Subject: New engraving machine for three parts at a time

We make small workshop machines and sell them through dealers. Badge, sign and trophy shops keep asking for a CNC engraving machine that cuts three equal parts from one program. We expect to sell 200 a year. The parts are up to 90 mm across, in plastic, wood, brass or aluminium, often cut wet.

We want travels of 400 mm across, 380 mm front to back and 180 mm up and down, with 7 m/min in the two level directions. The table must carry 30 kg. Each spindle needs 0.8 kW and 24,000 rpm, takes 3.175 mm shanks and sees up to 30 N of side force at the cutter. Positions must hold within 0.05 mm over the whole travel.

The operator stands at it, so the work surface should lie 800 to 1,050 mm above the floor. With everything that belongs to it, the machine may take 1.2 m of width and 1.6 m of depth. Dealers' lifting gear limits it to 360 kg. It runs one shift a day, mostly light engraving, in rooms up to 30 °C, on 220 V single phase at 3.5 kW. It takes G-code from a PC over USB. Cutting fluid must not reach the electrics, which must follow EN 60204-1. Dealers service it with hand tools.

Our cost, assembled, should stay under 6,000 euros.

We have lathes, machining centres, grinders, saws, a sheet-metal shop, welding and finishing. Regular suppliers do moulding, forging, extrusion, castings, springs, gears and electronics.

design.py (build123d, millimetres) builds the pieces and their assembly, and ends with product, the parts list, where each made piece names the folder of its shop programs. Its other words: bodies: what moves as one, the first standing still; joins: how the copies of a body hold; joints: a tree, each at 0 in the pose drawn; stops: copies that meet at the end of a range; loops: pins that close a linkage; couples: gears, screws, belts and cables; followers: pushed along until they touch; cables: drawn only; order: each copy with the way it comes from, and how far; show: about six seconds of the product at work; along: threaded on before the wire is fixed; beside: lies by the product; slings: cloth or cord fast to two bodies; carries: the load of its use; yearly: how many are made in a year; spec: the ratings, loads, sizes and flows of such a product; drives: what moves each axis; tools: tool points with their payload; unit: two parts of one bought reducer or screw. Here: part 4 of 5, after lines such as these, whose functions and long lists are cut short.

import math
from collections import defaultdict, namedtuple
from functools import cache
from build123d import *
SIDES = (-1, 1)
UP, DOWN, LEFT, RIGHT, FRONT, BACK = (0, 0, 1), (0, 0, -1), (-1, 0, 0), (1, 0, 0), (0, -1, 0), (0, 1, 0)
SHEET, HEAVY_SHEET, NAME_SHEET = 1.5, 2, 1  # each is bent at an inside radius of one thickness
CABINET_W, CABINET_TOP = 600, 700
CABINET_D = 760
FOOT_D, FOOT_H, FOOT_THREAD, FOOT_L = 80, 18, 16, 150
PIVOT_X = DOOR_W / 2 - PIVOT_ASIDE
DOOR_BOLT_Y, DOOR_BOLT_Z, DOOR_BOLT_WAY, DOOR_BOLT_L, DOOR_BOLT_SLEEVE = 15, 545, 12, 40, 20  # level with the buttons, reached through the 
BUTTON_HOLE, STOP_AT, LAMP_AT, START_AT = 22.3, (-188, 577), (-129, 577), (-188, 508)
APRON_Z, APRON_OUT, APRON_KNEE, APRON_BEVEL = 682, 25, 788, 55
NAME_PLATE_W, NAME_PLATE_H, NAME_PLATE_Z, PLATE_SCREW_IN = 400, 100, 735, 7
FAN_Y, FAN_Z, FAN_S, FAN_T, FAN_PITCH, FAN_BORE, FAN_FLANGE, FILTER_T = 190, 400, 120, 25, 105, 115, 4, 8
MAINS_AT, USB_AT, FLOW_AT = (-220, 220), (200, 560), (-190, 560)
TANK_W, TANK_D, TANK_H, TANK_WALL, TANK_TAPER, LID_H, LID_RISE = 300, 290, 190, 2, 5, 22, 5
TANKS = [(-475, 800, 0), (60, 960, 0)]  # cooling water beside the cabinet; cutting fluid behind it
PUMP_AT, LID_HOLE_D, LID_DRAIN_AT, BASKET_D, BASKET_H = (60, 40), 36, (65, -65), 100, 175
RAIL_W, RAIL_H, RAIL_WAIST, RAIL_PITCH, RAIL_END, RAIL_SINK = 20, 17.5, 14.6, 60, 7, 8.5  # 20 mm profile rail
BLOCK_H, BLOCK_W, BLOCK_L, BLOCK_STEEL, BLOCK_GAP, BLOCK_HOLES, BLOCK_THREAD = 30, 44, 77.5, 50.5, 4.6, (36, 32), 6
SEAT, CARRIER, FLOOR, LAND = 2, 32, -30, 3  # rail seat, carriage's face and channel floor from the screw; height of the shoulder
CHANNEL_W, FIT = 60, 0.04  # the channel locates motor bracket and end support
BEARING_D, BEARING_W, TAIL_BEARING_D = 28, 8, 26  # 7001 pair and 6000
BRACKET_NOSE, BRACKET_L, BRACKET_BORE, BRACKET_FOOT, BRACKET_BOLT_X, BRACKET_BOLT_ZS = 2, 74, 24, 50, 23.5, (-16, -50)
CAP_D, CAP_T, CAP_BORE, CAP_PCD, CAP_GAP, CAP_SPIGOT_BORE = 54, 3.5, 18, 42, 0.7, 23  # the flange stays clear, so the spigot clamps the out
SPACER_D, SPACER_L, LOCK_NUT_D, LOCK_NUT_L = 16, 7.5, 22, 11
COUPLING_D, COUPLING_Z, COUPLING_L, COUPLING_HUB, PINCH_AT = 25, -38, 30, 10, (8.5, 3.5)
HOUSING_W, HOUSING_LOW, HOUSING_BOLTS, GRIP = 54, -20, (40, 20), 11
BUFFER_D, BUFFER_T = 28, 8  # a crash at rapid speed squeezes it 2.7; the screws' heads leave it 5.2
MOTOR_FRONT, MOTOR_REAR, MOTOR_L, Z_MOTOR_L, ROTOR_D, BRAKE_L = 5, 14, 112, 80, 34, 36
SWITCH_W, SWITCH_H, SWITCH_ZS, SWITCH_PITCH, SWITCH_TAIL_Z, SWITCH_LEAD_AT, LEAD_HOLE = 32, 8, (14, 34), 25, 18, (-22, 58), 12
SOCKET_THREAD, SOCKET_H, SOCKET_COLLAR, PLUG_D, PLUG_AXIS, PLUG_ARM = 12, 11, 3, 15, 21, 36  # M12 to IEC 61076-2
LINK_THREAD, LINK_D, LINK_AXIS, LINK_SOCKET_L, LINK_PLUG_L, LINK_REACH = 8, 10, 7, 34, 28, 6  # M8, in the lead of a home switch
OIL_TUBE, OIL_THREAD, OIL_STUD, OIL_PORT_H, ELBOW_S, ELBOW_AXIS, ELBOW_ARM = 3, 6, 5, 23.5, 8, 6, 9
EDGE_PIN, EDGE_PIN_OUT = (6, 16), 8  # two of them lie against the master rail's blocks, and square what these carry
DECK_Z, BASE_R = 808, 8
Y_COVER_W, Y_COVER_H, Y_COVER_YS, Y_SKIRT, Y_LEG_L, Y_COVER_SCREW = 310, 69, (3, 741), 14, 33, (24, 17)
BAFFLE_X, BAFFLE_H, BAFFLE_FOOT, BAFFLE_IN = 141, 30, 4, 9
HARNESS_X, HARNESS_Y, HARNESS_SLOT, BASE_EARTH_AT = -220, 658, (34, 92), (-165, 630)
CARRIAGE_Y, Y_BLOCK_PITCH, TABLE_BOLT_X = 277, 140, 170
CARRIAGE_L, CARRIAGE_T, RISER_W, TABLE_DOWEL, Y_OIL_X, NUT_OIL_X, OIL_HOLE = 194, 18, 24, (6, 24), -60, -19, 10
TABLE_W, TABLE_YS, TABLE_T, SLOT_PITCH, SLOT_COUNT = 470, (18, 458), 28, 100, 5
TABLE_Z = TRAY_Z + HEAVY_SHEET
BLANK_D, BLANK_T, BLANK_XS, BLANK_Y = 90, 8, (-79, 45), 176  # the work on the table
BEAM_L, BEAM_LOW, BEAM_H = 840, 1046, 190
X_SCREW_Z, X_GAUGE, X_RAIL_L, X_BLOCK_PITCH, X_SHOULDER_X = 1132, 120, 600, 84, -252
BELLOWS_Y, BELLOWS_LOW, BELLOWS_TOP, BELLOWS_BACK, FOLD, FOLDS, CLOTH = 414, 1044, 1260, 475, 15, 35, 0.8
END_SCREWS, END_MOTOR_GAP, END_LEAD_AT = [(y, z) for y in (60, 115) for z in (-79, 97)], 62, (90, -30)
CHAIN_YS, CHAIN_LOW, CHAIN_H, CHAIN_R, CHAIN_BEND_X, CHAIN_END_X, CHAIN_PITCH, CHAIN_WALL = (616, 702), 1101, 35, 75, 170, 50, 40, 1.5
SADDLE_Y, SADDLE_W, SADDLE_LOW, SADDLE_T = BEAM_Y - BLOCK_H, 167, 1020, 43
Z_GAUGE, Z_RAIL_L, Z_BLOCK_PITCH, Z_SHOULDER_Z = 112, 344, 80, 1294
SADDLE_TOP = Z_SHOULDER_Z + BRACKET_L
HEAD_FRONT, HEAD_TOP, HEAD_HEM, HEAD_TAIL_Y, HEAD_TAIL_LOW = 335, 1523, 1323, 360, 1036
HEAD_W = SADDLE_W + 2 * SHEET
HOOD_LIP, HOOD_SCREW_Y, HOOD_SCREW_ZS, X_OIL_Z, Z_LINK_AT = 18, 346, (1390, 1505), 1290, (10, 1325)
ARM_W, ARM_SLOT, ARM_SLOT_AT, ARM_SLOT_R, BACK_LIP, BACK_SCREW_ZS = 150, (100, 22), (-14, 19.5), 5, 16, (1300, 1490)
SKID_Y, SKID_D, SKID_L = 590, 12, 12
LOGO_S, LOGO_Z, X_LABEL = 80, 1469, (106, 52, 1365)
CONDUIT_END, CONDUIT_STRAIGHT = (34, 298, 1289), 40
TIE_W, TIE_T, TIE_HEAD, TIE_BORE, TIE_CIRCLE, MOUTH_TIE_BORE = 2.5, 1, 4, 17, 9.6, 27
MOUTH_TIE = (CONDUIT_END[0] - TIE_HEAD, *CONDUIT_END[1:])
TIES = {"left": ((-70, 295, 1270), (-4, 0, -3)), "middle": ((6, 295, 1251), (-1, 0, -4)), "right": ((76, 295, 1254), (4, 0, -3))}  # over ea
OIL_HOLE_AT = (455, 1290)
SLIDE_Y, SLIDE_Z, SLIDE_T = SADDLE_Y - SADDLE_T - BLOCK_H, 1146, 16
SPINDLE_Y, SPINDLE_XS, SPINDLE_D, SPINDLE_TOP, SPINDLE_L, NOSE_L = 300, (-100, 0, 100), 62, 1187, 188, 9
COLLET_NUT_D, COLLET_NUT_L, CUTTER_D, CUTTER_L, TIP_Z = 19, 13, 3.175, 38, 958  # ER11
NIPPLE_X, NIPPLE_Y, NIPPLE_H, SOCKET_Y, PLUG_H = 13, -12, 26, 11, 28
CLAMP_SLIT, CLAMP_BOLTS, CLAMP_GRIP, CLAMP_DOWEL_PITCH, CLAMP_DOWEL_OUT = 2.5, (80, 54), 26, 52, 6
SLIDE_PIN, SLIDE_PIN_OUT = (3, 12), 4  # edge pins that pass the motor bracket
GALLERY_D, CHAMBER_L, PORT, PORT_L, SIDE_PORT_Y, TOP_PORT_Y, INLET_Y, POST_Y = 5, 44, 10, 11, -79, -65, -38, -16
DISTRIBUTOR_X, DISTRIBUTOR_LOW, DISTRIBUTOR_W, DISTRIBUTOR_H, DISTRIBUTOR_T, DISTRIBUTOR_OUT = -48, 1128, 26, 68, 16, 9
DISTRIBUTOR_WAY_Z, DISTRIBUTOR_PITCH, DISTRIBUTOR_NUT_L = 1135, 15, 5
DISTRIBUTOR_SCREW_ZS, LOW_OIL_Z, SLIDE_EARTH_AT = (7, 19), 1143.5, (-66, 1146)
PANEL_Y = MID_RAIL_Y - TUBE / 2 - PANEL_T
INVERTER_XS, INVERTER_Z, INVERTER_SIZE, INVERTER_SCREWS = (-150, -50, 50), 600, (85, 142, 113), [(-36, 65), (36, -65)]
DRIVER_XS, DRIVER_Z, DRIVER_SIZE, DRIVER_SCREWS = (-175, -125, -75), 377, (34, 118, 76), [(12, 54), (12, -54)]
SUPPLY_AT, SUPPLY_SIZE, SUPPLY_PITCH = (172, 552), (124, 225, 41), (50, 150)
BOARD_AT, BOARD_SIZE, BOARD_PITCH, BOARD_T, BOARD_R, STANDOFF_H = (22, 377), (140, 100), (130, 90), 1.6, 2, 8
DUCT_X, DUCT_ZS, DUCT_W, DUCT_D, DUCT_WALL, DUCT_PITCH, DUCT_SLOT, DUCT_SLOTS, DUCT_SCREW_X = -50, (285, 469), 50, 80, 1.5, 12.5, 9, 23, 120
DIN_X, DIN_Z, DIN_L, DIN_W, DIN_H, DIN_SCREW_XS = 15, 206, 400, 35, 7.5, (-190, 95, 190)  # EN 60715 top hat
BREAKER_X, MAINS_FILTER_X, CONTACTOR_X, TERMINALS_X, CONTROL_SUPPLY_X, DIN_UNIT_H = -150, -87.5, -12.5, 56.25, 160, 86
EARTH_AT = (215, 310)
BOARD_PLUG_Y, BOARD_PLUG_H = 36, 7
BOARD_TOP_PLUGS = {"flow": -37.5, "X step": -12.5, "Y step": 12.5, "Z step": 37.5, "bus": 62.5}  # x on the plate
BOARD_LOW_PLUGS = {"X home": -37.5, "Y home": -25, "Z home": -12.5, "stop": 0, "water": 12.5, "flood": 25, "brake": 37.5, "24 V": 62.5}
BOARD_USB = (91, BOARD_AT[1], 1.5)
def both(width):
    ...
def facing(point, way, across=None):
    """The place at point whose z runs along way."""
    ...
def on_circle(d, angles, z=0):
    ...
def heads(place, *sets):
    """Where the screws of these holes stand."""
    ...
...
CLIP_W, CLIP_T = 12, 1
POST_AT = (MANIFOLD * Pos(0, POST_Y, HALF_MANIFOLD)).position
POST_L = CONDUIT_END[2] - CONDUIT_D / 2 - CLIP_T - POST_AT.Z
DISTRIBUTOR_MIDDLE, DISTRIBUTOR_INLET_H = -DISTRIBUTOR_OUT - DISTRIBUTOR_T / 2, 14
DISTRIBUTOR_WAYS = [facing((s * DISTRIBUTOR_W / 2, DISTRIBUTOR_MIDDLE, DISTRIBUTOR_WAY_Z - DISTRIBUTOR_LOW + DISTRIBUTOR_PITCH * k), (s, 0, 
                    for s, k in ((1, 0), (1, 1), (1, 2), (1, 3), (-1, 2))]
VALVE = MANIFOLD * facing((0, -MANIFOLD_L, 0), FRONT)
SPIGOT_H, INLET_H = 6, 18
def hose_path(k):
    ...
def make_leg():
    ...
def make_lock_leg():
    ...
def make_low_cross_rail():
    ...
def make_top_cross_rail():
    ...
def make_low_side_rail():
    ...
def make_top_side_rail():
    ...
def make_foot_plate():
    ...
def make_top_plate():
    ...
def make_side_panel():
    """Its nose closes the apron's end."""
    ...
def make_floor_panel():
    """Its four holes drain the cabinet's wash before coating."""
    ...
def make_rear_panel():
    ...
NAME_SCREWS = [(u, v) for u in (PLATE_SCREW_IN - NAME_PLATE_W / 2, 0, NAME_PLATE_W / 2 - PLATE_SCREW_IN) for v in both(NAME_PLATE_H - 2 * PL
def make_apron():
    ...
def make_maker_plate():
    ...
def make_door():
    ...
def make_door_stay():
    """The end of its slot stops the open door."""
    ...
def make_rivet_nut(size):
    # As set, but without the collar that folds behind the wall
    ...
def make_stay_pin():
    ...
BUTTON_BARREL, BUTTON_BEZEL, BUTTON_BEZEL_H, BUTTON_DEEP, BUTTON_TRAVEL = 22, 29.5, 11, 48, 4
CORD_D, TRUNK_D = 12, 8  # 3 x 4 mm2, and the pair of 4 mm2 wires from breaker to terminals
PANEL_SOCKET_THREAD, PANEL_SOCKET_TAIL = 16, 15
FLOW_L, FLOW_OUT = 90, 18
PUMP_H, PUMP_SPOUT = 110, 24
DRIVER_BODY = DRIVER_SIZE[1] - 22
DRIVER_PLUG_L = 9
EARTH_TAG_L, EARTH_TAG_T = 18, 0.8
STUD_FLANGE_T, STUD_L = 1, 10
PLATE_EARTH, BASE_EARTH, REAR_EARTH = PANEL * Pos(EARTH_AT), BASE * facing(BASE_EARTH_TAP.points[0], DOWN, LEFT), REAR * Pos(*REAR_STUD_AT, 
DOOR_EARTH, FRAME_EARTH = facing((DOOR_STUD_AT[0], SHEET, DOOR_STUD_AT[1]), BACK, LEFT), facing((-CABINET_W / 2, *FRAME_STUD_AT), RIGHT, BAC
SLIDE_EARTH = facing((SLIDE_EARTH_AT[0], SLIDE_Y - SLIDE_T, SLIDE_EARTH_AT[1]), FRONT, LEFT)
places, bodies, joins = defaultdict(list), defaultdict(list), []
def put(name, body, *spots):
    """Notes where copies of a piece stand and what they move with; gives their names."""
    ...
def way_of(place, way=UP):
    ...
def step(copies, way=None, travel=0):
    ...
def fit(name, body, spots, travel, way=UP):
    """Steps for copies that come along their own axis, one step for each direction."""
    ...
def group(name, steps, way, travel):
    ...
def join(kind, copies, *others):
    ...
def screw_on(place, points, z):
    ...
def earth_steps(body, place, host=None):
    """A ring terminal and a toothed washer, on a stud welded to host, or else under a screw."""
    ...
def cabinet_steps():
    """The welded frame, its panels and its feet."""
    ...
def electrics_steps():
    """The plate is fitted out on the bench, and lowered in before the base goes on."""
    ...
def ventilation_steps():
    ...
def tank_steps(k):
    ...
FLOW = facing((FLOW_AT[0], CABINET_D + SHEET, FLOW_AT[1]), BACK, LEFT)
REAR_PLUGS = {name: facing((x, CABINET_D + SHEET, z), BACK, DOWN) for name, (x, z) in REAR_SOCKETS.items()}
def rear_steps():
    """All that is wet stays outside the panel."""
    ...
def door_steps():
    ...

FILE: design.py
def drive_steps(axis, host):
    """Rails and home switch go on the bed; screw, bearings and motor are built up on the bench and set into the channel."""
    name, bed, turning, frame = axis.name, axis.bed, f"{axis.name.lower()} screw", axis.frame
    at = lambda z: frame * Pos(0, 0, z)
    out, ahead, behind = (way_of(frame, way) for way in (BACK, UP, DOWN))
    on_rail = lambda s, z, end=1: frame * facing((s * axis.gauge / 2, SEAT, z), BACK, (0, 0, end))
    motor, support, nut, size = motor_place(axis), at(support_z(axis)), at(axis.nut), "Z" if axis is Z_AXIS else "X Y"
    rails = step(put(f"{name} rail", bed, *[on_rail(s, axis.rail_z) for s in SIDES]), out, 40)
    blocks = step(put("Rail block", axis.body, *[on_rail(s, z, end) for s in SIDES for end, z in zip(SIDES, axis.block_zs)]), behind, axis.rail_l)
    rail_screws = [frame * facing(p, BACK) for p in rail_points(axis, SEAT + RAIL_H - RAIL_SINK)]

    screw = put(f"{name} ball screw", turning, frame)
    with_nut = [step(screw + put("Ball nut", axis.body, nut)), step(put("Nut housing", axis.body, nut), ahead, axis.thread),
                *fit("Button screw M5x20", axis.body, heads(nut, NUT_HOLES), 30), *fit("Oil elbow", axis.body, oil_elbows(axis)[:1], 20)]
    with_buffer = [step(put("End support", bed, support)), step(join("glue", put("Buffer", bed, at(support_z(axis) - BUFFER_T)), bodies[bed][-2]), behind, 20)]
    bench = [step(put("Motor bracket", bed, frame))]
    for z in (-2 * BEARING_W, -BEARING_W):
        bench.append(step(put("Thrust bearing outer", bed, at(z)) + put("Thrust bearing inner", turning, at(z)), ahead, 30))
    cap = put("Bearing cap", bed, frame)
    bench += [step(cap, ahead, 20), *fit("Button screw M4x10, thread lock", bed, heads(frame, CAP_HOLES), 20),
              step(join("glue", put("Buffer", bed, at(BRACKET_NOSE + CAP_GAP + CAP_T)), *cap), ahead, 20), *group(f"{name} screw", with_nut, ahead, 80),
              step(put("Bearing spacer", turning, at(-2 * BEARING_W - SPACER_L)), behind, 70),
              step(put("Lock nut", turning, frame * facing((0, 0, -2 * BEARING_W - SPACER_L), DOWN)), behind, 70)]
    near, far = frame * facing((0, 0, COUPLING_Z), DOWN, LEFT), at(COUPLING_Z - COUPLING_L)
    screw_hub, motor_hub = put("Screw hub", turning, near), put("Motor hub", turning, far)
    rotor = put(f"{size} motor rotor", turning, motor)
    case = put(f"{size} motor flange", bed, motor) + put(f"{size} motor stator", bed, motor) + put(f"{size} motor end", bed, motor * Pos(0, 0, -axis.motor_l))
    if axis is Z_AXIS:
        case += put("Z motor brake", bed, motor * Pos(0, 0, -axis.motor_l))
    case += put(f"{size} motor encoder", bed, motor * Pos(0, 0, -axis.motor_l - (BRAKE_L if axis is Z_AXIS else 0)))
    bench += [step(join("clamp", screw_hub, *screw) + put("Coupling spider", turning, far) + join("clamp", motor_hub, *rotor), behind, 50), step(case + rotor, behind, 30),
              *fit("Screw M5x16, thread lock", bed, heads(motor, MOTOR_HOLES), 170), *fit("Screw M3x10", turning, [near * PINCH, far * PINCH], 40),
              *group(f"{name} end support", with_buffer, ahead, 40),
              step(put("Tail bearing outer", bed, at(axis.thread)) + put("Tail bearing inner", turning, at(axis.thread)), ahead, 20),
              step(join("snap", put("Circlip", turning, at(axis.thread + BEARING_W)), *screw), ahead, 15)]
    link = fit("Link socket", bed, [LINKS[name]], 20, BACK)
    join("glue", link[0]["put"], host)
    return [rails, *fit("Screw M5x20", bed, rail_screws, 40), blocks, *fit("Oil elbow", axis.body, oil_elbows(axis)[1:], 10),
            step(put("Home switch", bed, frame), out, 70), *fit("Button screw M3x12, thread lock", bed, heads(frame, SWITCH_HOLES), 70), *link, *fit("Link plug", bed, [LINKS[name]], 15),
            *group(f"{name} drive", bench, out, 80), *fit("Screw M5x60", bed, heads(frame, BRACKET_BOLTS) + heads(support, SUPPORT_BOLTS), 80)]


def plug_steps(axis):
    return [entry for part, place in motor_plugs(axis).items() for entry in fit("Motor plug" if part == "motor" else "Signal plug", axis.bed, [place], 15)]


def pin_steps(size, body, place, holes, sunk, host):
    """sunk: from the holes' mouths to the pins' near ends."""
    steps = fit("Dowel {}x{}".format(*size), body, [place * facing(Vector(p) + Vector(holes.way) * sunk, holes.way) for p in holes.points], 30, DOWN if sunk < 0 else UP)
    join("press", steps[0]["put"], host)
    return steps


def carrier_steps(name, body, place, bolts, way, *pins):
    """pins: size, holes and how far they are sunk."""
    bench = [step(put(name, body, place)), *[entry for size, holes, sunk in pins for entry in pin_steps(size, body, place, holes, sunk, f"{name}-1")]]
    return [*group(name.lower(), bench, way, 40), *fit("Screw M5x16, thread lock", body, heads(place, *bolts[:-1]), 60), *fit("Screw M6x20", body, heads(place, bolts[-1]), 60)]


def oil_bar_steps(body, place):
    return [*fit("Oil bar", body, [place], 20), *fit("Screw M4x16", body, heads(place, OIL_BAR_HOLES), 25)]


def dowel_steps(name, body, place, holes, host):
    spots = [place * Pos(p) * Pos(0, 0, -holes.depth) for p in holes.points]
    return [step(join("press", put(name, body, *spots), host), UP, 30)]  # m6 in H7: tapped in, and shut in at both ends


def table_steps():
    rings = [CARRIAGE * Pos(p) * Pos(0, 0, -CARRIAGE_SEALS.depth / 2) for p in CARRIAGE_SEALS.points]
    tray = [step(put("Tray", "table", TRAY)), step(join("weld", put("Drain socket", "table", DRAIN * Pos(0, 0, -DRAIN_SOCKET_L)), "Tray-1"), DOWN, 20), *fit("Drain elbow", "table", [DRAIN], 20, DOWN)]
    return [*carrier_steps("Carriage", "table", CARRIAGE, CARRIAGE_BOLTS, UP, (EDGE_PIN, CARRIAGE_PINS, -EDGE_PIN_OUT)), *oil_bar_steps("table", Y_OIL_BAR),
            *dowel_steps("Dowel 6x24", "table", CARRIAGE, CARRIAGE_DOWELS, "Carriage-1"), *fit("O-ring", "table", rings, 30),
            *group("tray", tray, UP, 260), step(put("Table", "table", TABLE), UP, 180), *fit("Screw M8x35", "table", heads(TABLE, TABLE_BOLTS), 50),
            step(join("rests", put("Strainer", "table", DRAIN * Pos(0, 0, HEAVY_SHEET)), "Tray-1"), UP, 130), *plug_steps(Y_AXIS),
            step(put("Y cover end", "frame", Y_COVER_END), BACK, 60), *fit("Button screw M4x8, thread lock", "frame", heads(Y_COVER_END, *Y_COVER_END_HOLES), 15),
            step(put("Y cover", "frame", Y_COVER), FRONT, CABINET_D + APRON_OUT), *fit("Button screw M4x8, thread lock", "frame", heads(Y_COVER, *Y_COVER_HOLES), 15),
            *fit("Tapping screw 2.9x6.5", "frame", heads(Y_COVER, Y_COVER_TOP_HOLES), 15)]


def beam_steps():
    beam = [step(put("Beam", "frame", BEAM)), step(put("Guard", "frame", GUARD), DOWN, 20), *fit("Button screw M4x8, thread lock", "frame", heads(GUARD, GUARD_HOLES), 30)]
    return [*dowel_steps("Dowel 8x24", "frame", BASE, COLUMN_DOWELS, "Base-1"), *group("beam", beam, UP, 50), *fit("Screw M10x30", "frame", heads(BEAM, BEAM_BOLTS), BEAM_H + 30)]


def slide_steps():
    pins = (SLIDE_PIN, SLIDE_PINS, SLIDE_T + SLIDE_PIN_OUT - SLIDE_PIN[1]), (EDGE_PIN, SLIDE_DOWELS, -CLAMP_DOWEL_OUT)
    steps = [*carrier_steps("Slide", "slide", SLIDE, SLIDE_BOLTS, FRONT, *pins), *earth_steps("slide", SLIDE_EARTH),
             step(put("Oil distributor", "slide", DISTRIBUTOR), FRONT, 30), *fit("Screw M4x35", "slide", heads(DISTRIBUTOR, DISTRIBUTOR_HOLES), 50)]
    manifold = [step(put("Coolant manifold", "slide", MANIFOLD)), *fit("Inlet fitting", "slide", [MANIFOLD * facing(*INLET)], 30)]
    steps += [*group("manifold", manifold, FRONT, 40), *fit("Screw M4x20", "slide", heads(MANIFOLD, MANIFOLD_BOLTS), 130)]
    for k, (place, spindle) in enumerate(zip(CLAMPS, SPINDLES)):
        clamp = put("Spindle clamp", "slide", place)
        steps += [step(clamp, FRONT, 130), *fit("Screw M6x40", "slide", heads(place, CLAMP_HOLES), 110)]
        body, rotor = put("Spindle body", "slide", spindle), put("Spindle rotor", f"spindle {k + 1}", spindle)
        cutter = put("Cutter", f"spindle {k + 1}", Pos(SPINDLE_XS[k], SPINDLE_Y, TIP_Z))
        collet = put("Collet", f"spindle {k + 1}", spindle * Pos(0, 0, COLLET_Z))
        steps += [*group(f"spindle {k + 1}", [step(join("clamp", body, *clamp) + rotor), step(collet, DOWN, 30), step(join("clamp", cutter, *collet), DOWN, 30)], UP, 180),
                  *fit("Screw M6x30", "slide", heads(place, CLAMP_PINCH_HOLES), 110), *fit("Spindle plug", "slide", [spindle * Pos(0, SOCKET_Y)], 30)]
    for k in (0, 2, 1):  # each spigot is screwed in first and its hose snapped on after
        (at, way), path = OUTLETS[k], hose_path(k)
        hose = put("Hose spigot", "slide", MANIFOLD * facing(at, way)) + put(f"Coolant hose {k + 1}", "slide", Pos(path @ 0)) + put("Nozzle", "slide", facing(path @ 1, path % 1))
        steps.append({"put": hose, "path": [[(PORT_L - 2) * v for v in way], [0, -60, 0]]})
    return [*steps, step(put("Valve bonnet", "slide", VALVE) + put("Valve needle", "valve", VALVE), FRONT, 80)]


def cover_steps():
    ends = put("Motor end plate", "frame", END_PLATES[0]) + put("End plate", "frame", END_PLATES[1])
    end_screws = [BEAM * facing((s * (BEAM_L / 2 + SHEET), y, z), (s, 0, 0)) for s in SIDES for y, z in END_SCREWS]
    logo, label = facing((0, HEAD_FRONT, LOGO_Z), FRONT, RIGHT), facing((0, HEAD_FRONT, X_LABEL[2]), FRONT, RIGHT)
    sides = put("Left head side", "head", HEAD_SIDES[0]) + put("Right head side", "head", HEAD_SIDES[1])
    to_saddle, to_back, to_cover = ([spot for s, side in zip(SIDES, HEAD_SIDES) for spot in heads(side, head_side_holes(s)[k])] for k in range(3))
    left = [step(sides[:1]), step(join("snap", put("Lead grommet", "head", facing((-HEAD_W / 2, *OIL_HOLE_AT), RIGHT)), sides[0]), LEFT, 15)]
    right = [step(sides[1:]), *fit("Conduit gland", "head", [GLAND], 20), *fit("Conduit gland nut", "head", [GLAND * Pos(0, 0, -SHEET - GLAND_NUT[2])], 20, DOWN)]
    cover = [step(put("Head cover", "head", HEAD)), *fit("Logo plate", "head", [logo], 15), *fit("Tapping screw 2.9x6.5", "head", screw_on(logo, LOGO_SCREWS, NAME_SHEET), 15),
             step(join("glue", put("Axis label", "head", label), "Head cover-1"), FRONT, 15)]
    bellows = put("Bellows", "head", *[Pos(x, BELLOWS_Y, BELLOWS_TOP) for x in (-BEAM_L / 2, HEAD_W / 2)])
    for pleats, end, side in zip(bellows, ends, sides):
        join("glue", [pleats], end, side)  # by adhesive hook-and-loop tape, which peels off for service
    arm = [step(put("Head back", "head", HEAD_REAR)), step(join("snap", put("Arm grommet", "head", HEAD_REAR * Pos(*ARM_SLOT_AT, HEAVY_SHEET)), "Head back-1"), FRONT, 30),
           *fit("Skid", "head", [Pos(0, SKID_Y, ARM_TOP - HEAVY_SHEET - SKID_L)], 20, DOWN), *fit("Button screw M4x10", "head", [Pos(0, SKID_Y, ARM_TOP)], 20)]
    anchors = [entry for body, z in (("frame", CHAIN_LOW), ("head", ARM_TOP))
               for entry in (*fit("Button screw M4x10", body, [Pos(x, y, z + CHAIN_WALL) for x, y in CHAIN_SCREWS], 20),
                             *fit("Nylon nut M4", body, [facing((x, y, z - HEAVY_SHEET), DOWN) for x, y in CHAIN_SCREWS], 20))]
    clip = Pos(POST_AT.X, *CONDUIT_END[1:])
    conduit = join("clamp", join("snap", put("Conduit", "slide", Pos(conduit_path() @ 0)), "Conduit gland-1"), "Conduit clip-1")
    return [step(ends[:1], LEFT, 60), step(ends[1:], RIGHT, 20), *fit("Button screw M4x8, thread lock", "frame", end_screws, 60),
            step(join("snap", put("Lead grommet", "frame", END_PLATES[0] * Pos(END_LEAD_AT)), *ends[:1]), LEFT, 60), *plug_steps(X_AXIS),
            *group("left head side", left, LEFT, 30), *group("right head side", right, RIGHT, 30), *fit("Button screw M4x8, thread lock", "head", to_saddle, 15),
            *group("head back", arm, BACK, 130), *fit("Tapping screw 2.9x6.5", "head", to_back, 15), *plug_steps(Z_AXIS),
            step(put("Chain trough", "frame", TROUGH), BACK, 30), *fit("Button screw M4x8, thread lock", "frame", heads(TROUGH, TROUGH_HOLES), 30),
            step(put("Drag chain", "head", CHAIN), RIGHT, 420), *anchors, step(bellows, UP, 250),
            *fit("Conduit post", "slide", [Pos(POST_AT)], 20), *group("conduit", [step(conduit), step(put("Conduit clip", "slide", clip), LEFT, 30)], RIGHT, 60),
            *fit("Button screw M5x12, thread lock", "slide", [Pos(POST_AT) * Pos(0, 0, POST_L + 2 * CLIP_T)], 20),
            {"put": put("Cable tie", "slide", *[facing(*tie, BACK) for tie in TIES.values()]) + put("Mouth tie", "slide", facing(MOUTH_TIE, LEFT, FRONT)), "in_place": "tied"},
            *group("head cover", cover, UP, 210), *fit("Tapping screw 2.9x6.5", "head", to_cover, 15)]


def base_steps():
    maker = facing((0, -APRON_OUT, NAME_PLATE_Z), FRONT, RIGHT)
    oiler = put("Oil pump", "frame", OILER) + put("Oil reservoir", "frame", OILER)
    return [*fit("Maker plate", "frame", [maker], 15), *fit("Tapping screw 2.9x6.5", "frame", screw_on(maker, NAME_SCREWS, NAME_SHEET), 15),
            {"group": "base", "steps": [step(put("Base", "frame", BASE)), *earth_steps("frame", BASE_EARTH)]}, {"put": ["@base"], "path": [[0, 0, 1], [0, 40, 0], [0, 0, 130]]},
            *fit("Screw M12x100", "frame", heads(BASE, BASE_BOLTS), 130),
            {"put": join("glue", put("Deck seal", "frame", BASE), "Base-1", "Side panel-1", "Side panel-2"), "in_place": "poured"},
            *fit("Cable entry", "frame", [ENTRY], 30), *fit("Button screw M5x20", "frame", heads(ENTRY, ENTRY_HOLES), 30),
            step(oiler, LEFT, 30), *fit("Screw M5x12, thread lock", "frame", heads(OILER, OILER_HOLES), 90), *fit("Oil cap", "frame", [OILER * Pos(OIL_CAP_AT)], 50)]


FOOT_NUT, SMALL_NUT = (FOOT_THREAD, 24, 14.8), (4, 7, 3.2)  # ISO 4032: thread, flats, height
BUTTON_NUT, CORD_NUT, GLAND_NUT, SOCKET_NUT = (BUTTON_BARREL, 27, 6), (20, 25, 5), (GLAND_THREAD, 44, 6), (PANEL_SOCKET_THREAD, 19, 3)
order = [*cabinet_steps(), *ventilation_steps(), *electrics_steps(), *door_steps(), *base_steps(), *drive_steps(Y_AXIS, "Base-1"), *table_steps(), *beam_steps(), *drive_steps(X_AXIS, "Beam-1"),
         *carrier_steps("Saddle", "head", SADDLE, SADDLE_BOLTS, FRONT, (EDGE_PIN, SADDLE_PINS, -EDGE_PIN_OUT)), *oil_bar_steps("head", X_OIL_BAR),
         *drive_steps(Z_AXIS, "Saddle-1"), *slide_steps(), *cover_steps(), *rear_steps(), *group("water tank", tank_steps(0), LEFT, 50), *group("fluid tank", tank_steps(1), BACK, 50),
         step(join("rests", put("Blank", "table", *[Pos(x, BLANK_Y, TABLE_Z + TABLE_T) for x in BLANK_XS]), "Table-1"), UP, 100)]  # taped down for a cut

# ================================================================ cables and hoses
BEND_RADII = 3.2  # diameters
CABLE, SIGNAL, CLEAR_TUBE, EARTH_WIRE = "black rubber", "#74787c plastic", "#c9d3d6 plastic", "#7fae1e plastic"


def on(body, *corners):
    return [(body, Vector(corner)) for corner in corners]


def cable(d, finish, *runs):
    """Straight from corner to corner and round at each; a corner with a third entry is passed in that direction."""
    corners, through = [corner for run in runs for corner in run], []
    for k, (body, at, *way) in enumerate(corners):
        before, after = ((b - a).normalized() if a != b else None for a, b in ((corners[max(k - 1, 0)][1], at), (at, corners[min(k + 1, len(corners) - 1)][1])))
        if way or before is None or after is None:
            through.append((body, at, way[0] if way else after if before is None else before))
        else:
            setback = BEND_RADII * d * math.tan(math.radians(before.get_angle(after)) / 2)
            through += [(body, at - before * setback, before), (body, at + after * setback, after)]
    return {"d": d, "finish": finish, "through": [[body, [round(v, 2) for v in at], [round(v, 4) for v in way]] for body, at, way in through]}


def back(run):
    return [(*corner[:2], *[-way for way in corner[2:]]) for corner in reversed(run)]


# Side by side from the cabinet, up behind the left upright, through the drag chain and into the head
RIBBON = {"spindle 1": 7, "spindle 2": 7, "spindle 3": 7, "water in": 8, "water out": 8, "coolant": 8, "Z motor": 6, "Z brake": 4, "Z encoder": 5, "Z home": 3, "oil": 3, "earth": 3}
RIBBON_Y, RIBBON_GAP, RISER_X, JOG_Z, SLOT_X, HEAD_RISER_Y = 621, 0.8, -272, 862, 23.5, 468
HOSES, HOSE_RISER_X, HOSE_OUT_Z, HOSE_OUT_Y = ("water in", "water out", "coolant"), -286, 885, 800  # these stay outside, and pass over the deck's rear edge
LANES = {name: RIBBON_Y + sum(d + RIBBON_GAP for d in list(RIBBON.values())[:k]) + RIBBON[name] / 2 for k, name in enumerate(RIBBON)}
LOW_RUN, HIGH_RUN = (CHAIN.position.Z + s * CHAIN_R for s in SIDES)
LOW_DUCT, HIGH_DUCT = DUCT_ZS
DECK_LEADS = {**{name: (HARNESS_X, LANES[name], d) for name, d in RIBBON.items() if name not in (*HOSES, "oil")},  # x, y and diameter in the cable entry
              "X motor": (HARNESS_X - 10, 627, 6), "X encoder": (HARNESS_X - 10, 635, 5), "X home": (HARNESS_X - 10, 642, 3),
              "Y motor": (HARNESS_X + 10, 677, 6), "Y encoder": (HARNESS_X + 10, 697, 5), "Y home": (HARNESS_X + 10, 687, 3)}


def head_x(name):
    return SLOT_X + RIBBON_Y - LANES[name]


def chain_run(name):
    y = LANES[name]
    return [*on("frame", (HOSE_RISER_X if name in HOSES else RISER_X, y, LOW_RUN)), ("frame", Vector(CHAIN_BEND_X, y, LOW_RUN), Vector(RIGHT)), ("head", Vector(CHAIN_BEND_X, y, HIGH_RUN), Vector(LEFT)),
            *on("head", (head_x(name), y, HIGH_RUN), (head_x(name), HEAD_RISER_Y, HIGH_RUN))]


def to_head(name, z):
    """From height z in the cabinet's rear half."""
    y = LANES[name]
    return [*on("frame", (HARNESS_X, y, z), (HARNESS_X, y, JOG_Z), (RISER_X, y, JOG_Z)), *chain_run(name)]


def hose_to_head(name, z):
    """From height z behind the cabinet."""
    out, over = HOSE_OUT_Y + 10 * HOSES.index(name), HOSE_OUT_Z + 10 * HOSES.index(name)
    return [*on("frame", (HOSE_RISER_X, out, z), (HOSE_RISER_X, out, over), (HOSE_RISER_X, LANES[name], over)), *chain_run(name)]


def conduit_run(name, angle, radius=8.3):
    """Up inside the head cover and through the conduit, at that angle about its middle."""
    path, count = conduit_path(), 24
    offset, stations = Vector(0, math.cos(math.radians(angle)), math.sin(math.radians(angle))), []
    for k in range(count, -1, -1):
        way = path % (k / count)
        offset = (offset - way * offset.dot(way)).normalized()
        stations.insert(0, ("head" if k < count / 2 else "slide", path @ (k / count) + offset * radius, way))
    mouth = stations[0][1]
    return [*on("head", (head_x(name), HEAD_RISER_Y, mouth.Z), (HEAD_W / 2 - 37, mouth.Y, mouth.Z)), *stations]


def on_plate(*corners):
    return on("frame", *[(x, PANEL_Y - out, z) for x, z, out in corners])


def tap(x, z, out, duct):
    """From a terminal through a slot into a duct."""
    return on_plate((x, z, out), (x, duct, out))


def leave(out, duct):
    """Out of a duct's left end, and round the plate's edge."""
    return on_plate((HARNESS_X, duct, out))


def loop(a, b, out, duct):
    return [*tap(*a, out, duct), *back(tap(*b, out, duct))]


def from_board(x, side, out, duct):
    z = BOARD_AT[1] + side * BOARD_PLUG_Y
    return on_plate((x, z, STANDOFF_H + BOARD_T + BOARD_PLUG_H), (x, z, out), (x, duct, out))


DIN_TOP, DIN_LOW = (DIN_Z + s * DIN_UNIT_H / 2 for s in (1, -1))
DRIVER_TOP, DRIVER_LOW = (DRIVER_Z + s * (DRIVER_BODY / 2 + DRIVER_PLUG_L) for s in (1, -1))
INVERTER_LOW, SUPPLY_LOW = INVERTER_Z - INVERTER_SIZE[1] / 2, SUPPLY_AT[1] - SUPPLY_SIZE[1] / 2
DRIVERS = dict(zip("XYZ", DRIVER_XS))


def motor_lead(axis, out, lane):
    return [*tap(DRIVERS[axis], DRIVER_LOW, out, LOW_DUCT + lane), *leave(out, LOW_DUCT + lane)]


def encoder_lead(axis, out, lane):
    return [*tap(DRIVERS[axis], DRIVER_TOP, out, HIGH_DUCT + lane), *leave(out, HIGH_DUCT + lane)]


def board_lead(plug, out, lane):
    return [*from_board(BOARD_LOW_PLUGS[plug], -1, out, LOW_DUCT + lane), *leave(out, LOW_DUCT + lane)]


def plug_lead(place, reach):
    """Toward where a lead enters an angled plug."""
    return [(place * Pos(PLUG_ARM + v, 0, PLUG_AXIS)).position for v in (reach, 0)]


def link_lead(axis, reach):
    """Toward the tail of a home switch's socket."""
    return [(LINKS[axis.name] * Pos(0, 0, -LINK_SOCKET_L - v)).position for v in (reach, 0)]


def switch_lead(axis, *corners):
    """From the tail of a home switch, by corners in the machine's frame, to its plug."""
    x, y, (u, z) = 2.5 - CHANNEL_W / 2, FLOOR + SWITCH_H / 2, SWITCH_LEAD_AT
    through_bed = [] if axis is Y_AXIS else [(u, y, z)]
    return cable(3, SIGNAL, on(axis.bed, *[(axis.frame * Pos(p)).position for p in ((-SWITCH_W / 2, y, SWITCH_TAIL_Z), (x, y, SWITCH_TAIL_Z), *through_bed)], *corners,
                               *[(LINKS[axis.name] * Pos(0, 0, LINK_PLUG_L + v)).position for v in (20, 0)]))


def through_deck(name, z, height):
    x, y, _ = DECK_LEADS[name]
    return on("frame", (HARNESS_X, y - 90, z), (x, y, z), (x, y, height))


def to_beam(name, z, height):
    """Beside the ribbon, up to the beam's back."""
    y = DECK_LEADS[name][1]
    return [*through_deck(name, z, JOG_Z - 10), *on("frame", (RISER_X - 10, y, JOG_Z - 10), (RISER_X - 10, y, height))]


def to_x_motor(part, z):
    corner, end = plug_lead(motor_plugs(X_AXIS)[part], 30 if part == "motor" else 40)
    return [*to_beam(f"X {part}", z, corner.Z), *on("frame", (corner.X, DECK_LEADS[f"X {part}"][1], corner.Z), corner, end)]


SIDE_SLOT_Z = DECK_Z + (BAFFLE_H + Y_COVER_H - Y_SKIRT) / 2  # behind the carriage's travel, leads pass in under the Y cover's skirt


def to_y_motor(part, z):
    corner, end = plug_lead(motor_plugs(Y_AXIS)[part], 20)
    return [*through_deck(f"Y {part}", z, SIDE_SLOT_Z), *on("frame", (-BAFFLE_X + 30, corner.Y, SIDE_SLOT_Z), corner, end)]


def to_z_motor(part, reach):
    corner, end = plug_lead(motor_plugs(Z_AXIS)[part], reach)
    return on("head", (head_x(f"Z {part}"), HEAD_RISER_Y, SADDLE_TOP - 20), (corner.X, corner.Y, SADDLE_TOP + 30), corner, end)

def drive_cables():
    grommet, y_home = (END_PLATES[0] * Pos(END_LEAD_AT)).position, DECK_LEADS["Y home"][1]
    x_hole, z_hole = ((axis.frame * Pos(SWITCH_LEAD_AT[0], -reach, SWITCH_LEAD_AT[1])).position for axis, reach in ((X_AXIS, END_LEAD_AT[0] - SEAT), (Z_AXIS, SADDLE_T + 14)))
    x_link, y_link, z_link = link_lead(X_AXIS, 20), link_lead(Y_AXIS, 20), link_lead(Z_AXIS, -head_x("Z home") + Z_LINK_AT[0] - LINK_SOCKET_L)
    y_switch = Y_AXIS.frame * Pos(2.5 - CHANNEL_W / 2, 12, SWITCH_TAIL_Z)
    return [
        cable(6, CABLE, motor_lead("X", 20, -14), to_x_motor("motor", LOW_DUCT - 14)),
        cable(5, SIGNAL, encoder_lead("X", 20, 14), to_x_motor("encoder", HIGH_DUCT + 14)),
        cable(3, SIGNAL, board_lead("X home", 48, 18), to_beam("X home", LOW_DUCT + 18, grommet.Z), on("frame", *x_link)),
        switch_lead(X_AXIS, x_hole, grommet + Vector(40, 0, 0), grommet + Vector(-18, 0, 0), (grommet.X - 18, x_link[0].Y, grommet.Z)),
        cable(6, CABLE, motor_lead("Y", 28, -7), to_y_motor("motor", LOW_DUCT - 7)),
        cable(5, SIGNAL, encoder_lead("Y", 27, 8), to_y_motor("encoder", HIGH_DUCT + 8)),
        cable(3, SIGNAL, board_lead("Y home", 52, 14), through_deck("Y home", LOW_DUCT + 14, SIDE_SLOT_Z), on("frame", (-BAFFLE_X + 20, y_home, SIDE_SLOT_Z), (y_link[0].X, y_home, y_link[0].Z), y_link[1])),
        switch_lead(Y_AXIS, y_switch.position, y_switch.position + Vector(-22, 0, 0)),
        cable(6, CABLE, motor_lead("Z", 36, 0), to_head("Z motor", LOW_DUCT), to_z_motor("motor", 30)),
        cable(5, SIGNAL, encoder_lead("Z", 34, 2), to_head("Z encoder", HIGH_DUCT + 2), to_z_motor("encoder", 55)),
        cable(4, CABLE, from_board(BOARD_LOW_PLUGS["brake"], -1, 60, LOW_DUCT + 6), back(tap(CONTACTOR_X + DUCT_PITCH, DIN_TOP, 60, LOW_DUCT + 6))),
        cable(4, CABLE, tap(CONTACTOR_X - DUCT_PITCH, DIN_TOP, 62, LOW_DUCT + 6), leave(62, LOW_DUCT + 6), to_head("Z brake", LOW_DUCT + 6), to_z_motor("brake", 43)),
        cable(3, SIGNAL, board_lead("Z home", 56, 10), to_head("Z home", LOW_DUCT + 10), on("head", (z_link[0].X, HEAD_RISER_Y, z_link[0].Z), *z_link)),
        switch_lead(Z_AXIS, z_hole, (Z_LINK_AT[0] + LINK_PLUG_L + 20, z_hole.Y, X_OIL_Z)),
        *[cable(4, SIGNAL, from_board(BOARD_TOP_PLUGS[f"{axis} step"], 1, out, HIGH_DUCT - 8), back(tap(DRIVERS[axis], DRIVER_TOP, out, HIGH_DUCT - 8))) for axis, out in zip("XYZ", (46, 52, 58))],
        *[cable(5, CABLE, on_plate((x, SUPPLY_LOW, 16), (x, SUPPLY_LOW - 40, 16), (x, LOW_DUCT + 40, out), (x, LOW_DUCT - 18, out)), back(tap(DRIVERS[axis], DRIVER_LOW, out, LOW_DUCT - 18)))
          for axis, x, out in zip("XYZ", (140, 147, 154), (70, 64, 58))],
    ]


def tied(name, angle, down=1, above=0):
    """Through a cable tie, or in line that far above it, at that angle from its head."""
    at, way = TIES[name]
    return [("slide", (facing(at, way, BACK) * Pos(on_circle(TIE_CIRCLE, [angle], -above)[0])).position, Vector(way).normalized() * down)]


def into(x, y, z, way=DOWN):
    return [("slide", Vector(x, y, z), Vector(way))]


def spindle_cables():
    plug_y, plug_z = SPINDLE_Y + SOCKET_Y, SPINDLE_TOP + PLUG_H
    turn_back = [*into(9, 321, CONDUIT_END[2] - 17, (0.1, 0.45, -0.9)), *into(48, 311, CONDUIT_END[2] - 35, (0.55, -0.65, 0.55))]  # behind the middle spindle's lines, and under the clip
    ends = [tied("left", 0), [*tied("middle", 0, above=TIE_W / 2), *tied("middle", 0)], [*turn_back, *tied("right", 0)]]
    return [cable(7, SIGNAL, tap(INVERTER_XS[k] + DUCT_PITCH, INVERTER_LOW, out, HIGH_DUCT + lane), leave(out, HIGH_DUCT + lane), to_head(name, HIGH_DUCT + lane), conduit_run(name, angle),
                  ends[k], into(SPINDLE_XS[k], plug_y, plug_z))
            for k, (name, angle, out, lane) in enumerate(zip(SPINDLE_NAMES, (90, 270, 30), (42, 42, 42), (-2, -10, -18)))]


def to_rear_socket(name, z):
    return on("frame", (HARNESS_X, 520, z), *[(REAR_PLUGS[name] * Pos(0, 0, -PANEL_SOCKET_TAIL - v)).position for v in (40, 0)])


CORD_Z = DIN_LOW - 40


def cord_run(out):
    """From the floor through the gland to below the breaker, where its cores part."""
    x, z = MAINS_AT
    return [*on("frame", (x + 60, CABINET_D + 330, CORD_D / 2), (x, CABINET_D + 200, CORD_D / 2), (x, CABINET_D + 90, z), (x, 190, z)),
            *on_plate((BREAKER_X, CORD_Z, 138), (BREAKER_X, CORD_Z, out))]


def supply_cables():
    right = DUCT_X + DUCT_SLOTS * DUCT_PITCH / 2 + 24  # beyond the ducts' right ends
    fan = Vector(-CABINET_W / 2 + FAN_T / 2, FAN_Y, FAN_Z - (FAN_S - 1) / 2)
    usb = (BOARD_USB[0], BOARD_USB[1], STANDOFF_H + BOARD_T + BOARD_USB[2])
    return [
        cable(CORD_D, CABLE, cord_run(38), on_plate((BREAKER_X, DIN_LOW, 38))),
        cable(TRUNK_D, CABLE, loop((BREAKER_X, DIN_TOP), (MAINS_FILTER_X, DIN_TOP), 12, LOW_DUCT)),
        cable(TRUNK_D, CABLE, loop((MAINS_FILTER_X, DIN_LOW), (CONTACTOR_X, DIN_LOW), 40, DIN_LOW - 30)),
        cable(4, CABLE, loop((MAINS_FILTER_X - 15, DIN_LOW), (CONTROL_SUPPLY_X, DIN_LOW), 25, DIN_LOW - 22)),
        cable(TRUNK_D, CABLE, loop((CONTACTOR_X - DUCT_PITCH, DIN_TOP), (TERMINALS_X - 1.5 * DUCT_PITCH, DIN_TOP), 12, LOW_DUCT)),
        cable(6, CABLE, loop((TERMINALS_X - DUCT_PITCH / 2, DIN_TOP), (SUPPLY_AT[0] + 25, SUPPLY_LOW), 16, LOW_DUCT + 8)),
        *[cable(6, CABLE, tap(TERMINALS_X + (k - 0.5) * DUCT_PITCH, DIN_TOP, 50, LOW_DUCT + 16 - 8 * k), on_plate((right + 8 * k, LOW_DUCT + 16 - 8 * k, 50), (right + 8 * k, HIGH_DUCT + 8 * (k - 1), 66)),
                back(tap(INVERTER_XS[k] - DUCT_PITCH, INVERTER_LOW, 66, HIGH_DUCT + 8 * (k - 1)))) for k in range(3)],
        cable(4, SIGNAL, from_board(BOARD_TOP_PLUGS["bus"], 1, 75, INVERTER_LOW)),
        *[cable(4, SIGNAL, loop((a - 2 * DUCT_PITCH, INVERTER_LOW), (b + 2 * DUCT_PITCH, INVERTER_LOW), 75, HIGH_DUCT - 6)) for a, b in zip(INVERTER_XS[1:], INVERTER_XS)],
        cable(4, CABLE, from_board(BOARD_LOW_PLUGS["24 V"], -1, 40, LOW_DUCT - 10), back(tap(CONTROL_SUPPLY_X - 15, DIN_TOP, 40, LOW_DUCT - 10))),
        cable(3, CABLE, loop((CONTACTOR_X, DIN_TOP), (CONTROL_SUPPLY_X + 15, DIN_TOP), 35, LOW_DUCT)),
        cable(3, CABLE, tap(CONTROL_SUPPLY_X - 5, DIN_TOP, 6, LOW_DUCT - 18), on_plate((HARNESS_X, LOW_DUCT - 18, 6)), on("frame", (fan.X, fan.Y, LOW_DUCT - 18), fan)),
        cable(4, SIGNAL, on_plate(usb, (USB_CORNER_X, *usb[1:])),
              on("frame", (USB_CORNER_X, 600, USB_AT[1]), (USB_AT[0], 680, USB_AT[1]), (USB_AT[0], CABINET_D + SHEET - 24, USB_AT[1]))),
        cable(4, SIGNAL, from_board(BOARD_TOP_PLUGS["flow"], 1, 66, HIGH_DUCT + 18), leave(66, HIGH_DUCT + 18), to_rear_socket("flow", HIGH_DUCT + 18)),
        *[cable(4, CABLE, board_lead(name, out, 2), to_rear_socket(name, LOW_DUCT + 2)) for name, out in (("water", 66), ("flood", 76))],
    ]


def earth_wires():
    """One wire from the earth bar to each of plate, door, frame, rear panel, base and slide, and the cord's earth core to the bar."""
    def tag(place, foot=0, lead=20):
        return [(place * Pos(0, -EARTH_TAG_L - v, foot + 2)).position for v in (lead, 0)]

    def start(out):
        return [*tap(TERMINALS_X + 1.5 * DUCT_PITCH, DIN_TOP, out, low), *leave(out, low)]

    door, frame, rear = (tag(place, STUD_FLANGE_T) for place in (DOOR_EARTH, FRAME_EARTH, REAR_EARTH))
    base, slide, low, x = tag(BASE_EARTH), tag(SLIDE_EARTH, lead=8), LOW_DUCT - 17, SLIDE_EARTH_AT[0]
    core = cable(CORD_D, EARTH_WIRE, cord_run(32), back(tap(TERMINALS_X + 14, DIN_LOW, 32, CORD_Z))) | {"d": 4}  # it bends with the cord's sheath
    return [cable(3, EARTH_WIRE, *runs) for runs in (
        [on_plate((TERMINALS_X + 20, DIN_LOW, 20), (TERMINALS_X + 20, DIN_LOW - 14, 20), (EARTH_AT[0], DIN_LOW - 14, 20), (EARTH_AT[0], EARTH_AT[1] - 70, 20)), on("frame", *tag(PLATE_EARTH))],
        [on("door", *door[::-1], (PIVOT_X - 14, 40, door[1].Z - 50)), on("frame", (PIVOT_X - 6, 90, 215), (232, 250, 215)),
         on_plate((232, DIN_LOW - 30, 45), (TERMINALS_X + 26, DIN_LOW - 30, 45), (TERMINALS_X + 26, DIN_LOW, 45))],
        [start(10), on("frame", (HARNESS_X - 30, frame[0].Y - 60, low - 25), frame[0] - Vector(0, 0, 15), frame[1])],
        [start(16), on("frame", (HARNESS_X, 600, low), rear[0] - Vector(0, 30, 20), *rear)],
        [start(22), on("frame", (HARNESS_X, 540, low), (base[0].X, base[0].Y - 20, DECK_Z - 60), *base)],
        [start(28), to_head("earth", low), conduit_run("earth", 0, 0), into(*MOUTH_TIE, LEFT),
         on("slide", (5, *CONDUIT_END[1:]), (5, HEAD_FRONT - 4, 1255), (x, HEAD_FRONT - 4, 1228), (x, HEAD_FRONT - 4, 1184), *slide)])] + [core]


def door_cables():
    """Along the door's inside, down beside the pivots, and across to the plate."""
    def across(at, u, lane, out):
        x, z, y = at[0] + u, at[1], BUTTON_DEEP + 22 + lane
        return [*on("door", (x, BUTTON_DEEP, z), (x, y, z), (0, y - 25, 600 + lane), (PIVOT_X - 20, y - 25, 600 + lane)), *on("frame", (PIVOT_X - 10, 85 + lane, 260), (PIVOT_X - 16, PANEL_Y - out, LOW_DUCT + lane))]

    return [cable(3, SIGNAL, across(STOP_AT, -5, 0, 72), back(from_board(BOARD_LOW_PLUGS["stop"], -1, 72, LOW_DUCT))),
            cable(3, CABLE, across(STOP_AT, 5, 5, 54), back(tap(CONTROL_SUPPLY_X + 5, DIN_TOP, 54, LOW_DUCT + 5))),
            cable(3, CABLE, on("door", *[(STOP_AT[0] + 5, y, z) for y, z in ((BUTTON_DEEP, STOP_AT[1] - 12), (BUTTON_DEEP + 14, STOP_AT[1] - 12), (BUTTON_DEEP + 14, START_AT[1] + 12), (BUTTON_DEEP, START_AT[1] + 12))])),
            cable(4, CABLE, across(START_AT, 5, -5, 44), back(tap(CONTACTOR_X + DUCT_PITCH, DIN_TOP, 44, LOW_DUCT - 5))),
            cable(3, CABLE, across(LAMP_AT, 0, 10, 30), back(tap(CONTACTOR_X - DUCT_PITCH, DIN_TOP, 30, LOW_DUCT + 10)))]


def fluid_lines():
    (water, fluid), top = (Vector(tank) + Vector(*PUMP_AT, TANK_WALL + PUMP_H) for tank in TANKS), SPINDLE_TOP + NIPPLE_H
    spout, cord, y, over_lid = Vector(0, 0, PUMP_SPOUT), Vector(0, -12, 0), SPINDLE_Y + NIPPLE_Y, TANK_H + 80
    left, right = ([x + s * NIPPLE_X for x in SPINDLE_XS] for s in SIDES)
    inlet, lid = (MANIFOLD * facing(*INLET) * Pos(0, 0, INLET_H)).position, [Vector(tank) + Vector(*LID_DRAIN_AT, TANK_H - 60) for tank in TANKS]
    flow = [(FLOW * Pos(0, v, FLOW_OUT)).position for v in both(FLOW_L)]
    barb, plugs = (DRAIN * Pos(0, DRAIN_REACH, -DRAIN_DROP)).position, {name: plug_lead(place, 30) for name, place in REAR_PLUGS.items()}
    return [
        cable(8, CLEAR_TUBE, on("frame", water + spout, (water.X, water.Y, over_lid + 30)), hose_to_head("water in", 480), conduit_run("water in", 150),
              tied("left", -120), into(left[0], y, top)),
        cable(8, CLEAR_TUBE, into(right[0], y, top, UP), tied("left", 120, -1), into(13, y - 21, top + 66, RIGHT), tied("right", 120), into(right[2], y, top)),
        cable(8, CLEAR_TUBE, into(left[2], y, top, UP), tied("right", -120, -1), into(35, y + 3, top + 56, LEFT), tied("middle", 120), into(right[1], y, top)),
        cable(8, CLEAR_TUBE, on("frame", flow[1], flow[1] + Vector(0, 0, 40)), hose_to_head("water out", 780), conduit_run("water out", 210),
              tied("middle", -120), into(left[1], y, top)),
        cable(8, CLEAR_TUBE, on("frame", flow[0], flow[0] + Vector(0, 0, -60), (lid[0].X + 70, flow[0].Y, 380), (lid[0].X, lid[0].Y, over_lid), lid[0])),
        cable(8, CLEAR_TUBE, on("frame", fluid + spout, (fluid.X, fluid.Y, over_lid + 30)), hose_to_head("coolant", 620), conduit_run("coolant", 330),
              into(19, 312, top + 22, (0.8, -0.1, -0.6)), into(*inlet + Vector(0, 0, 22)), into(*inlet)),
        cable(DRAIN_HOSE, CLEAR_TUBE, on("table", barb, (barb.X, CABINET_D + 250, barb.Z)), on("frame", (lid[1].X, lid[1].Y, 420), lid[1])),
        *[cable(5, CABLE, on("frame", *plugs[name][::-1], (pump.X, pump.Y + cord.Y, over_lid), pump + cord)) for name, pump in (("water", water), ("flood", fluid))],
        cable(4, SIGNAL, on("frame", *[(FLOW * Pos(0, 0, FLOW_OUT + 13 + v)).position for v in (0, 22)], plugs["flow"][0] + Vector(-40, 25, 0), *plugs["flow"])),
    ]


def oil_line(*runs):
    return cable(OIL_TUBE, CLEAR_TUBE, *runs)


def bar_ports(place):
    """A distributor's ends and outlets."""
    return ([(place * Pos(p)).position for p in points] for points in (OIL_BAR_ENDS, OIL_BAR_WAYS))


def elbow_mouths(axis):
    return [(place * Pos(ELBOW_ARM, 0, ELBOW_AXIS)).position for place in oil_elbows(axis)]


def pump_outlet(k):
    return [(OILER * Pos(OILER_OUTLETS[k]) * Pos(0, 0, rise)).position for rise in (0, 60 - 20 * k)]


def table_oil_lines():
    """The feed rolls in a loop before the carriage; the five lines lie on the carriage, under the cover."""
    (inlet, _), ways = bar_ports(Y_OIL_BAR)
    nut, rear_left, front_left, rear_right, front_right = elbow_mouths(Y_AXIS)
    pump, z, low, lane, loop_y = pump_outlet(1), inlet.Z, DECK_Z + OIL_TUBE, LANES["water out"] + 5, 104

    def down(mouth, height=z):
        return (mouth.X, mouth.Y, height), mouth

    def round_end(way, mouth, y, height):
        return on("table", way, (way.X + 10, way.Y, z), (way.X + 10, y, height), (mouth.X, y, height), *down(mouth, height))

    return [oil_line(on("frame", *pump, (pump[1].X, lane, pump[1].Z), (pump[1].X, lane, SIDE_SLOT_Z), (Y_OIL_X, lane, SIDE_SLOT_Z), (Y_OIL_X, lane - 12, low + 10), (Y_OIL_X, lane - 60, low)),
                     [("frame", Vector(Y_OIL_X, loop_y, low), Vector(FRONT)), ("table", Vector(Y_OIL_X, loop_y, z), Vector(BACK))], on("table", inlet)),
            oil_line(round_end(ways[0], front_left, CARRIAGE_Y - 80, z - 4)), oil_line(round_end(ways[4], rear_left, CARRIAGE_Y + 80, z)),
            *[oil_line(on("table", way, (mouth.X, way.Y, z), *down(mouth))) for way, mouth in ((ways[2], front_right), (ways[3], rear_right))],
            oil_line(on("table", ways[1], (NUT_OIL_X, ways[1].Y, z), (NUT_OIL_X, nut.Y, z), (NUT_OIL_X, nut.Y, nut.Z), nut))]


def saddle_oil_lines():
    """Behind the saddle; those to the lower blocks go round its right edge, since the motor bracket passes on the left."""
    (inlet, _), ways = bar_ports(X_OIL_BAR)
    nut, low_left, low_right, high_left, high_right = elbow_mouths(X_AXIS)
    pump, y, under, over = pump_outlet(0), inlet.Y, X_SCREW_Z - X_GAUGE / 2 + BLOCK_W / 2 + 4, X_SCREW_Z + X_GAUGE / 2 - BLOCK_W / 2 - 5.5

    def line(way, drop, mouth, *corners):
        return oil_line(on("head", way, (way.X, y, way.Z - drop), *[(x, mouth.Y, z) for x, z in corners], mouth))

    return [oil_line(on("frame", *pump, (pump[1].X, LANES["oil"], pump[1].Z + 15), (RISER_X, LANES["oil"], pump[1].Z + 40)), chain_run("oil"),
                     on("head", (head_x("oil"), HEAD_RISER_Y, inlet.Z), (head_x("oil") + 15, y + 20, inlet.Z), (inlet.X + 20, y + 20, inlet.Z), inlet + Vector(20, 0, 0), inlet)),
            line(ways[0], 11, low_right, (100, 1234), (100, 1104), (low_right.X, 1090)), line(ways[1], 13, low_left, (95, 1229), (95, under), (low_left.X, under)),
            line(ways[2], 15, high_right, (high_right.X, 1224)), line(ways[3], 18, nut, (0, 1235), (0, over), (nut.X, over)), line(ways[4], 15, high_left, (high_left.X, 1232))]


def slide_oil_lines():
    """Three lines pass through the slide; two climb its face and reach over its top."""
    (_, onward), _ = bar_ports(X_OIL_BAR)
    ways = [(DISTRIBUTOR * way * Pos(0, 0, DISTRIBUTOR_NUT_L)).position for way in DISTRIBUTOR_WAYS]
    nut, high_left, low_left, high_right, low_right = elbow_mouths(Z_AXIS)
    y, face, top, outside = ways[0].Y, SLIDE_Y - SLIDE_T - OIL_TUBE / 2 - 0.3, DISTRIBUTOR_LOW + DISTRIBUTOR_H + DISTRIBUTOR_INLET_H, -HEAD_W / 2 - 20

    def behind(way, mouth):
        x, lane = math.copysign(2, mouth.X), math.copysign((HOUSING_W + Z_GAUGE - BLOCK_W) / 4, mouth.X)
        return oil_line(on("slide", way, way + Vector(6, 0, 0), (x, face - 2, LOW_OIL_Z), (x, mouth.Y, LOW_OIL_Z), (lane, mouth.Y, LOW_OIL_Z), (lane, mouth.Y, mouth.Z), mouth))

    def over(way, mouth, *corners):
        return oil_line(on("slide", way, *corners, (mouth.X, face, mouth.Z - 18), (mouth.X, face, mouth.Z), mouth))

    return [oil_line(on("head", onward, onward + Vector(-10, 0, 0), (onward.X - 18, *OIL_HOLE_AT), (outside, *OIL_HOLE_AT)), [("head", Vector(outside, 420, OIL_HOLE_AT[1]), Vector(FRONT))],
                     into(outside, y + 20, top + 30, FRONT), on("slide", (outside, y - 6, top + 30), (DISTRIBUTOR_X, y, top + 30), (DISTRIBUTOR_X, y, top))),
            oil_line(on("slide", ways[0], (NUT_OIL_X, y, nut.Z), (NUT_OIL_X, nut.Y, nut.Z), nut)), behind(ways[1], low_left), behind(ways[2], low_right),
            over(ways[3], high_right, ways[3] + Vector(6, 0, 0), (-4, face, ways[3].Z), (high_right.X, face, ways[3].Z)),
            over(ways[4], high_left, ways[4] + Vector(-10, 0, 0), (ways[4].X - 10, face, ways[4].Z + 15), (ways[4].X - 10, face, ways[4].Z + 28))]


USB_CORNER_X = 262  # between the plate's right edge and the side panel
SPINDLE_NAMES = [f"spindle {k + 1}" for k in range(len(SPINDLES))]

# 220 V, 3.5 kW, 23 A at most: cord 3 x 4 mm2, wired to the shop's isolator > breaker C25 with 30 mA trip > mains filter > contactor > terminals (4 mm2, 90 C wire)
#   > three inverters and motor supply (2.5 mm2 each). The cord's earth core goes to the earth bar, which has a wire to each of plate, door, frame, rear panel, base and slide.
# 48 V, 12.5 A from the motor supply > three drivers of 5 A > X, Y and Z motors of 4.2 A (4 x 0.75 mm2); each encoder returns to its driver.
# 24 V, 4 A from the control supply, ahead of the contactor > control board (2.3 A with brake and pumps; 5 V and 3.3 V on the board), fan, and the contactor's coil.
# Stop button: one contact in series with the start button, the holding contact and the coil, so it cuts inverters and drivers; the other to the board. The lamp lies across the coil,
#   and one wire (0.75 mm2) returns both to the control supply's 0 V.
# Board outputs: step, direction and enable to each driver, RS-485 to the inverters, 24 V 0.85 A to each pump through a socket in the rear panel,
#   and 24 V 0.3 A to the Z brake by way of the contactor's third pole. Inputs: three home switches, flow switch with water temperature, stop, ready, USB.
# Ready: each driver's alarm contact is shut while it has its 48 V and no fault, and returns in its step cable; the three lie in series. When one opens,
#   gates on the board cut the brake's current and the cutting fluid whatever the program does, and the controller halts all axes and spindles.
# Each inverter (7 A) feeds one spindle (3.5 A) through a screened 4 x 0.75 mm2 cable, whose fourth core earths its body.
# Motors, encoders, brake, pumps and flow switch have keyed M12 plugs, and each home switch an M8 plug near it.
# Water: left tank > spindles 1, 3 and 2 > flow switch > tank; 1.5 l/min through 6.8 m of 8 x 6 tube takes 3.8 m of the pump's 5 m. It runs only with the spindles,
#   and the controller pauses the job when the return passes 40 C.
# Cutting fluid, switched by M08 and M09: rear tank > valve > nozzles > tray > strainer > chip basket > tank. Both return hoses end open in their tanks. No hose enters the cabinet.
# Oil: hand pump > distributor on the carriage, and > distributor on the saddle > distributor on the slide; each feeds its axis's nut and four blocks.
cables = [*drive_cables(), *spindle_cables(), *supply_cables(), *door_cables(), *fluid_lines(), *table_oil_lines(), *saddle_oil_lines(), *slide_oil_lines(), *earth_wires()]


def placed(name, part):
    return [place * part for place in places[name]]


if __name__ == "__main__":
    assembly = Compound(children=[
        *placed("Base", make_base()),  # Base
        *placed("Beam", make_beam()),  # Beam
        *placed("Leg", make_leg()),  # Leg
        *placed("Lock leg", make_lock_leg()),  # Lock leg
        *placed("Door stay", make_door_stay()),  # Door stay
        *placed("Rivet nut", make_rivet_nut(5)),  # Rivet nut
        *placed("Guide nut", make_rivet_nut(6)),  # Guide nut
        *placed("Bolt sleeve", make_ring(5.3, 8, DOOR_BOLT_SLEEVE)),  # Bolt sleeve
        *placed("Stay pin", make_stay_pin()),  # Stay pin
        *placed("Skid", make_skid()),  # Skid
        *placed("Deck seal", make_deck_seal()),  # Deck seal
        *placed("Foot plate", make_foot_plate()),  # Foot plate
        *placed("Top plate", make_top_plate()),  # Top plate
        *placed("Low cross rail", make_low_cross_rail()),  # Low cross rail
        *placed("Top cross rail", make_top_cross_rail()),  # Top cross rail
        *placed("Low side rail", make_low_side_rail()),  # Low side rail
        *placed("Top side rail", make_top_side_rail()),  # Top side rail
        *placed("Floor panel", make_floor_panel()),  # Floor panel
        *placed("Side panel", make_side_panel()),  # Side panel
        *placed("Rear panel", make_rear_panel()),  # Rear panel
        *placed("Apron", make_apron()),  # Apron
        *placed("Door", make_door()),  # Door
        *placed("Maker plate", make_maker_plate()),  # Maker plate
        *placed("Logo plate", make_logo_plate()),  # Logo plate
        *placed("Y cover", make_y_cover()),  # Y cover
        *placed("Y cover end", make_y_cover_end()),  # Y cover end
        *placed("Carriage", make_carriage()),  # Carriage
        *placed("Tray", make_tray()),  # Tray
        *placed("Table", make_table()),  # Table
        *placed("Guard", make_guard()),  # Guard
        *placed("End plate", make_end_plate()),  # End plate
        *placed("Motor end plate", make_motor_end_plate()),  # Motor end plate
        *placed("Chain trough", make_chain_trough()),  # Chain trough
        *placed("Saddle", make_saddle()),  # Saddle
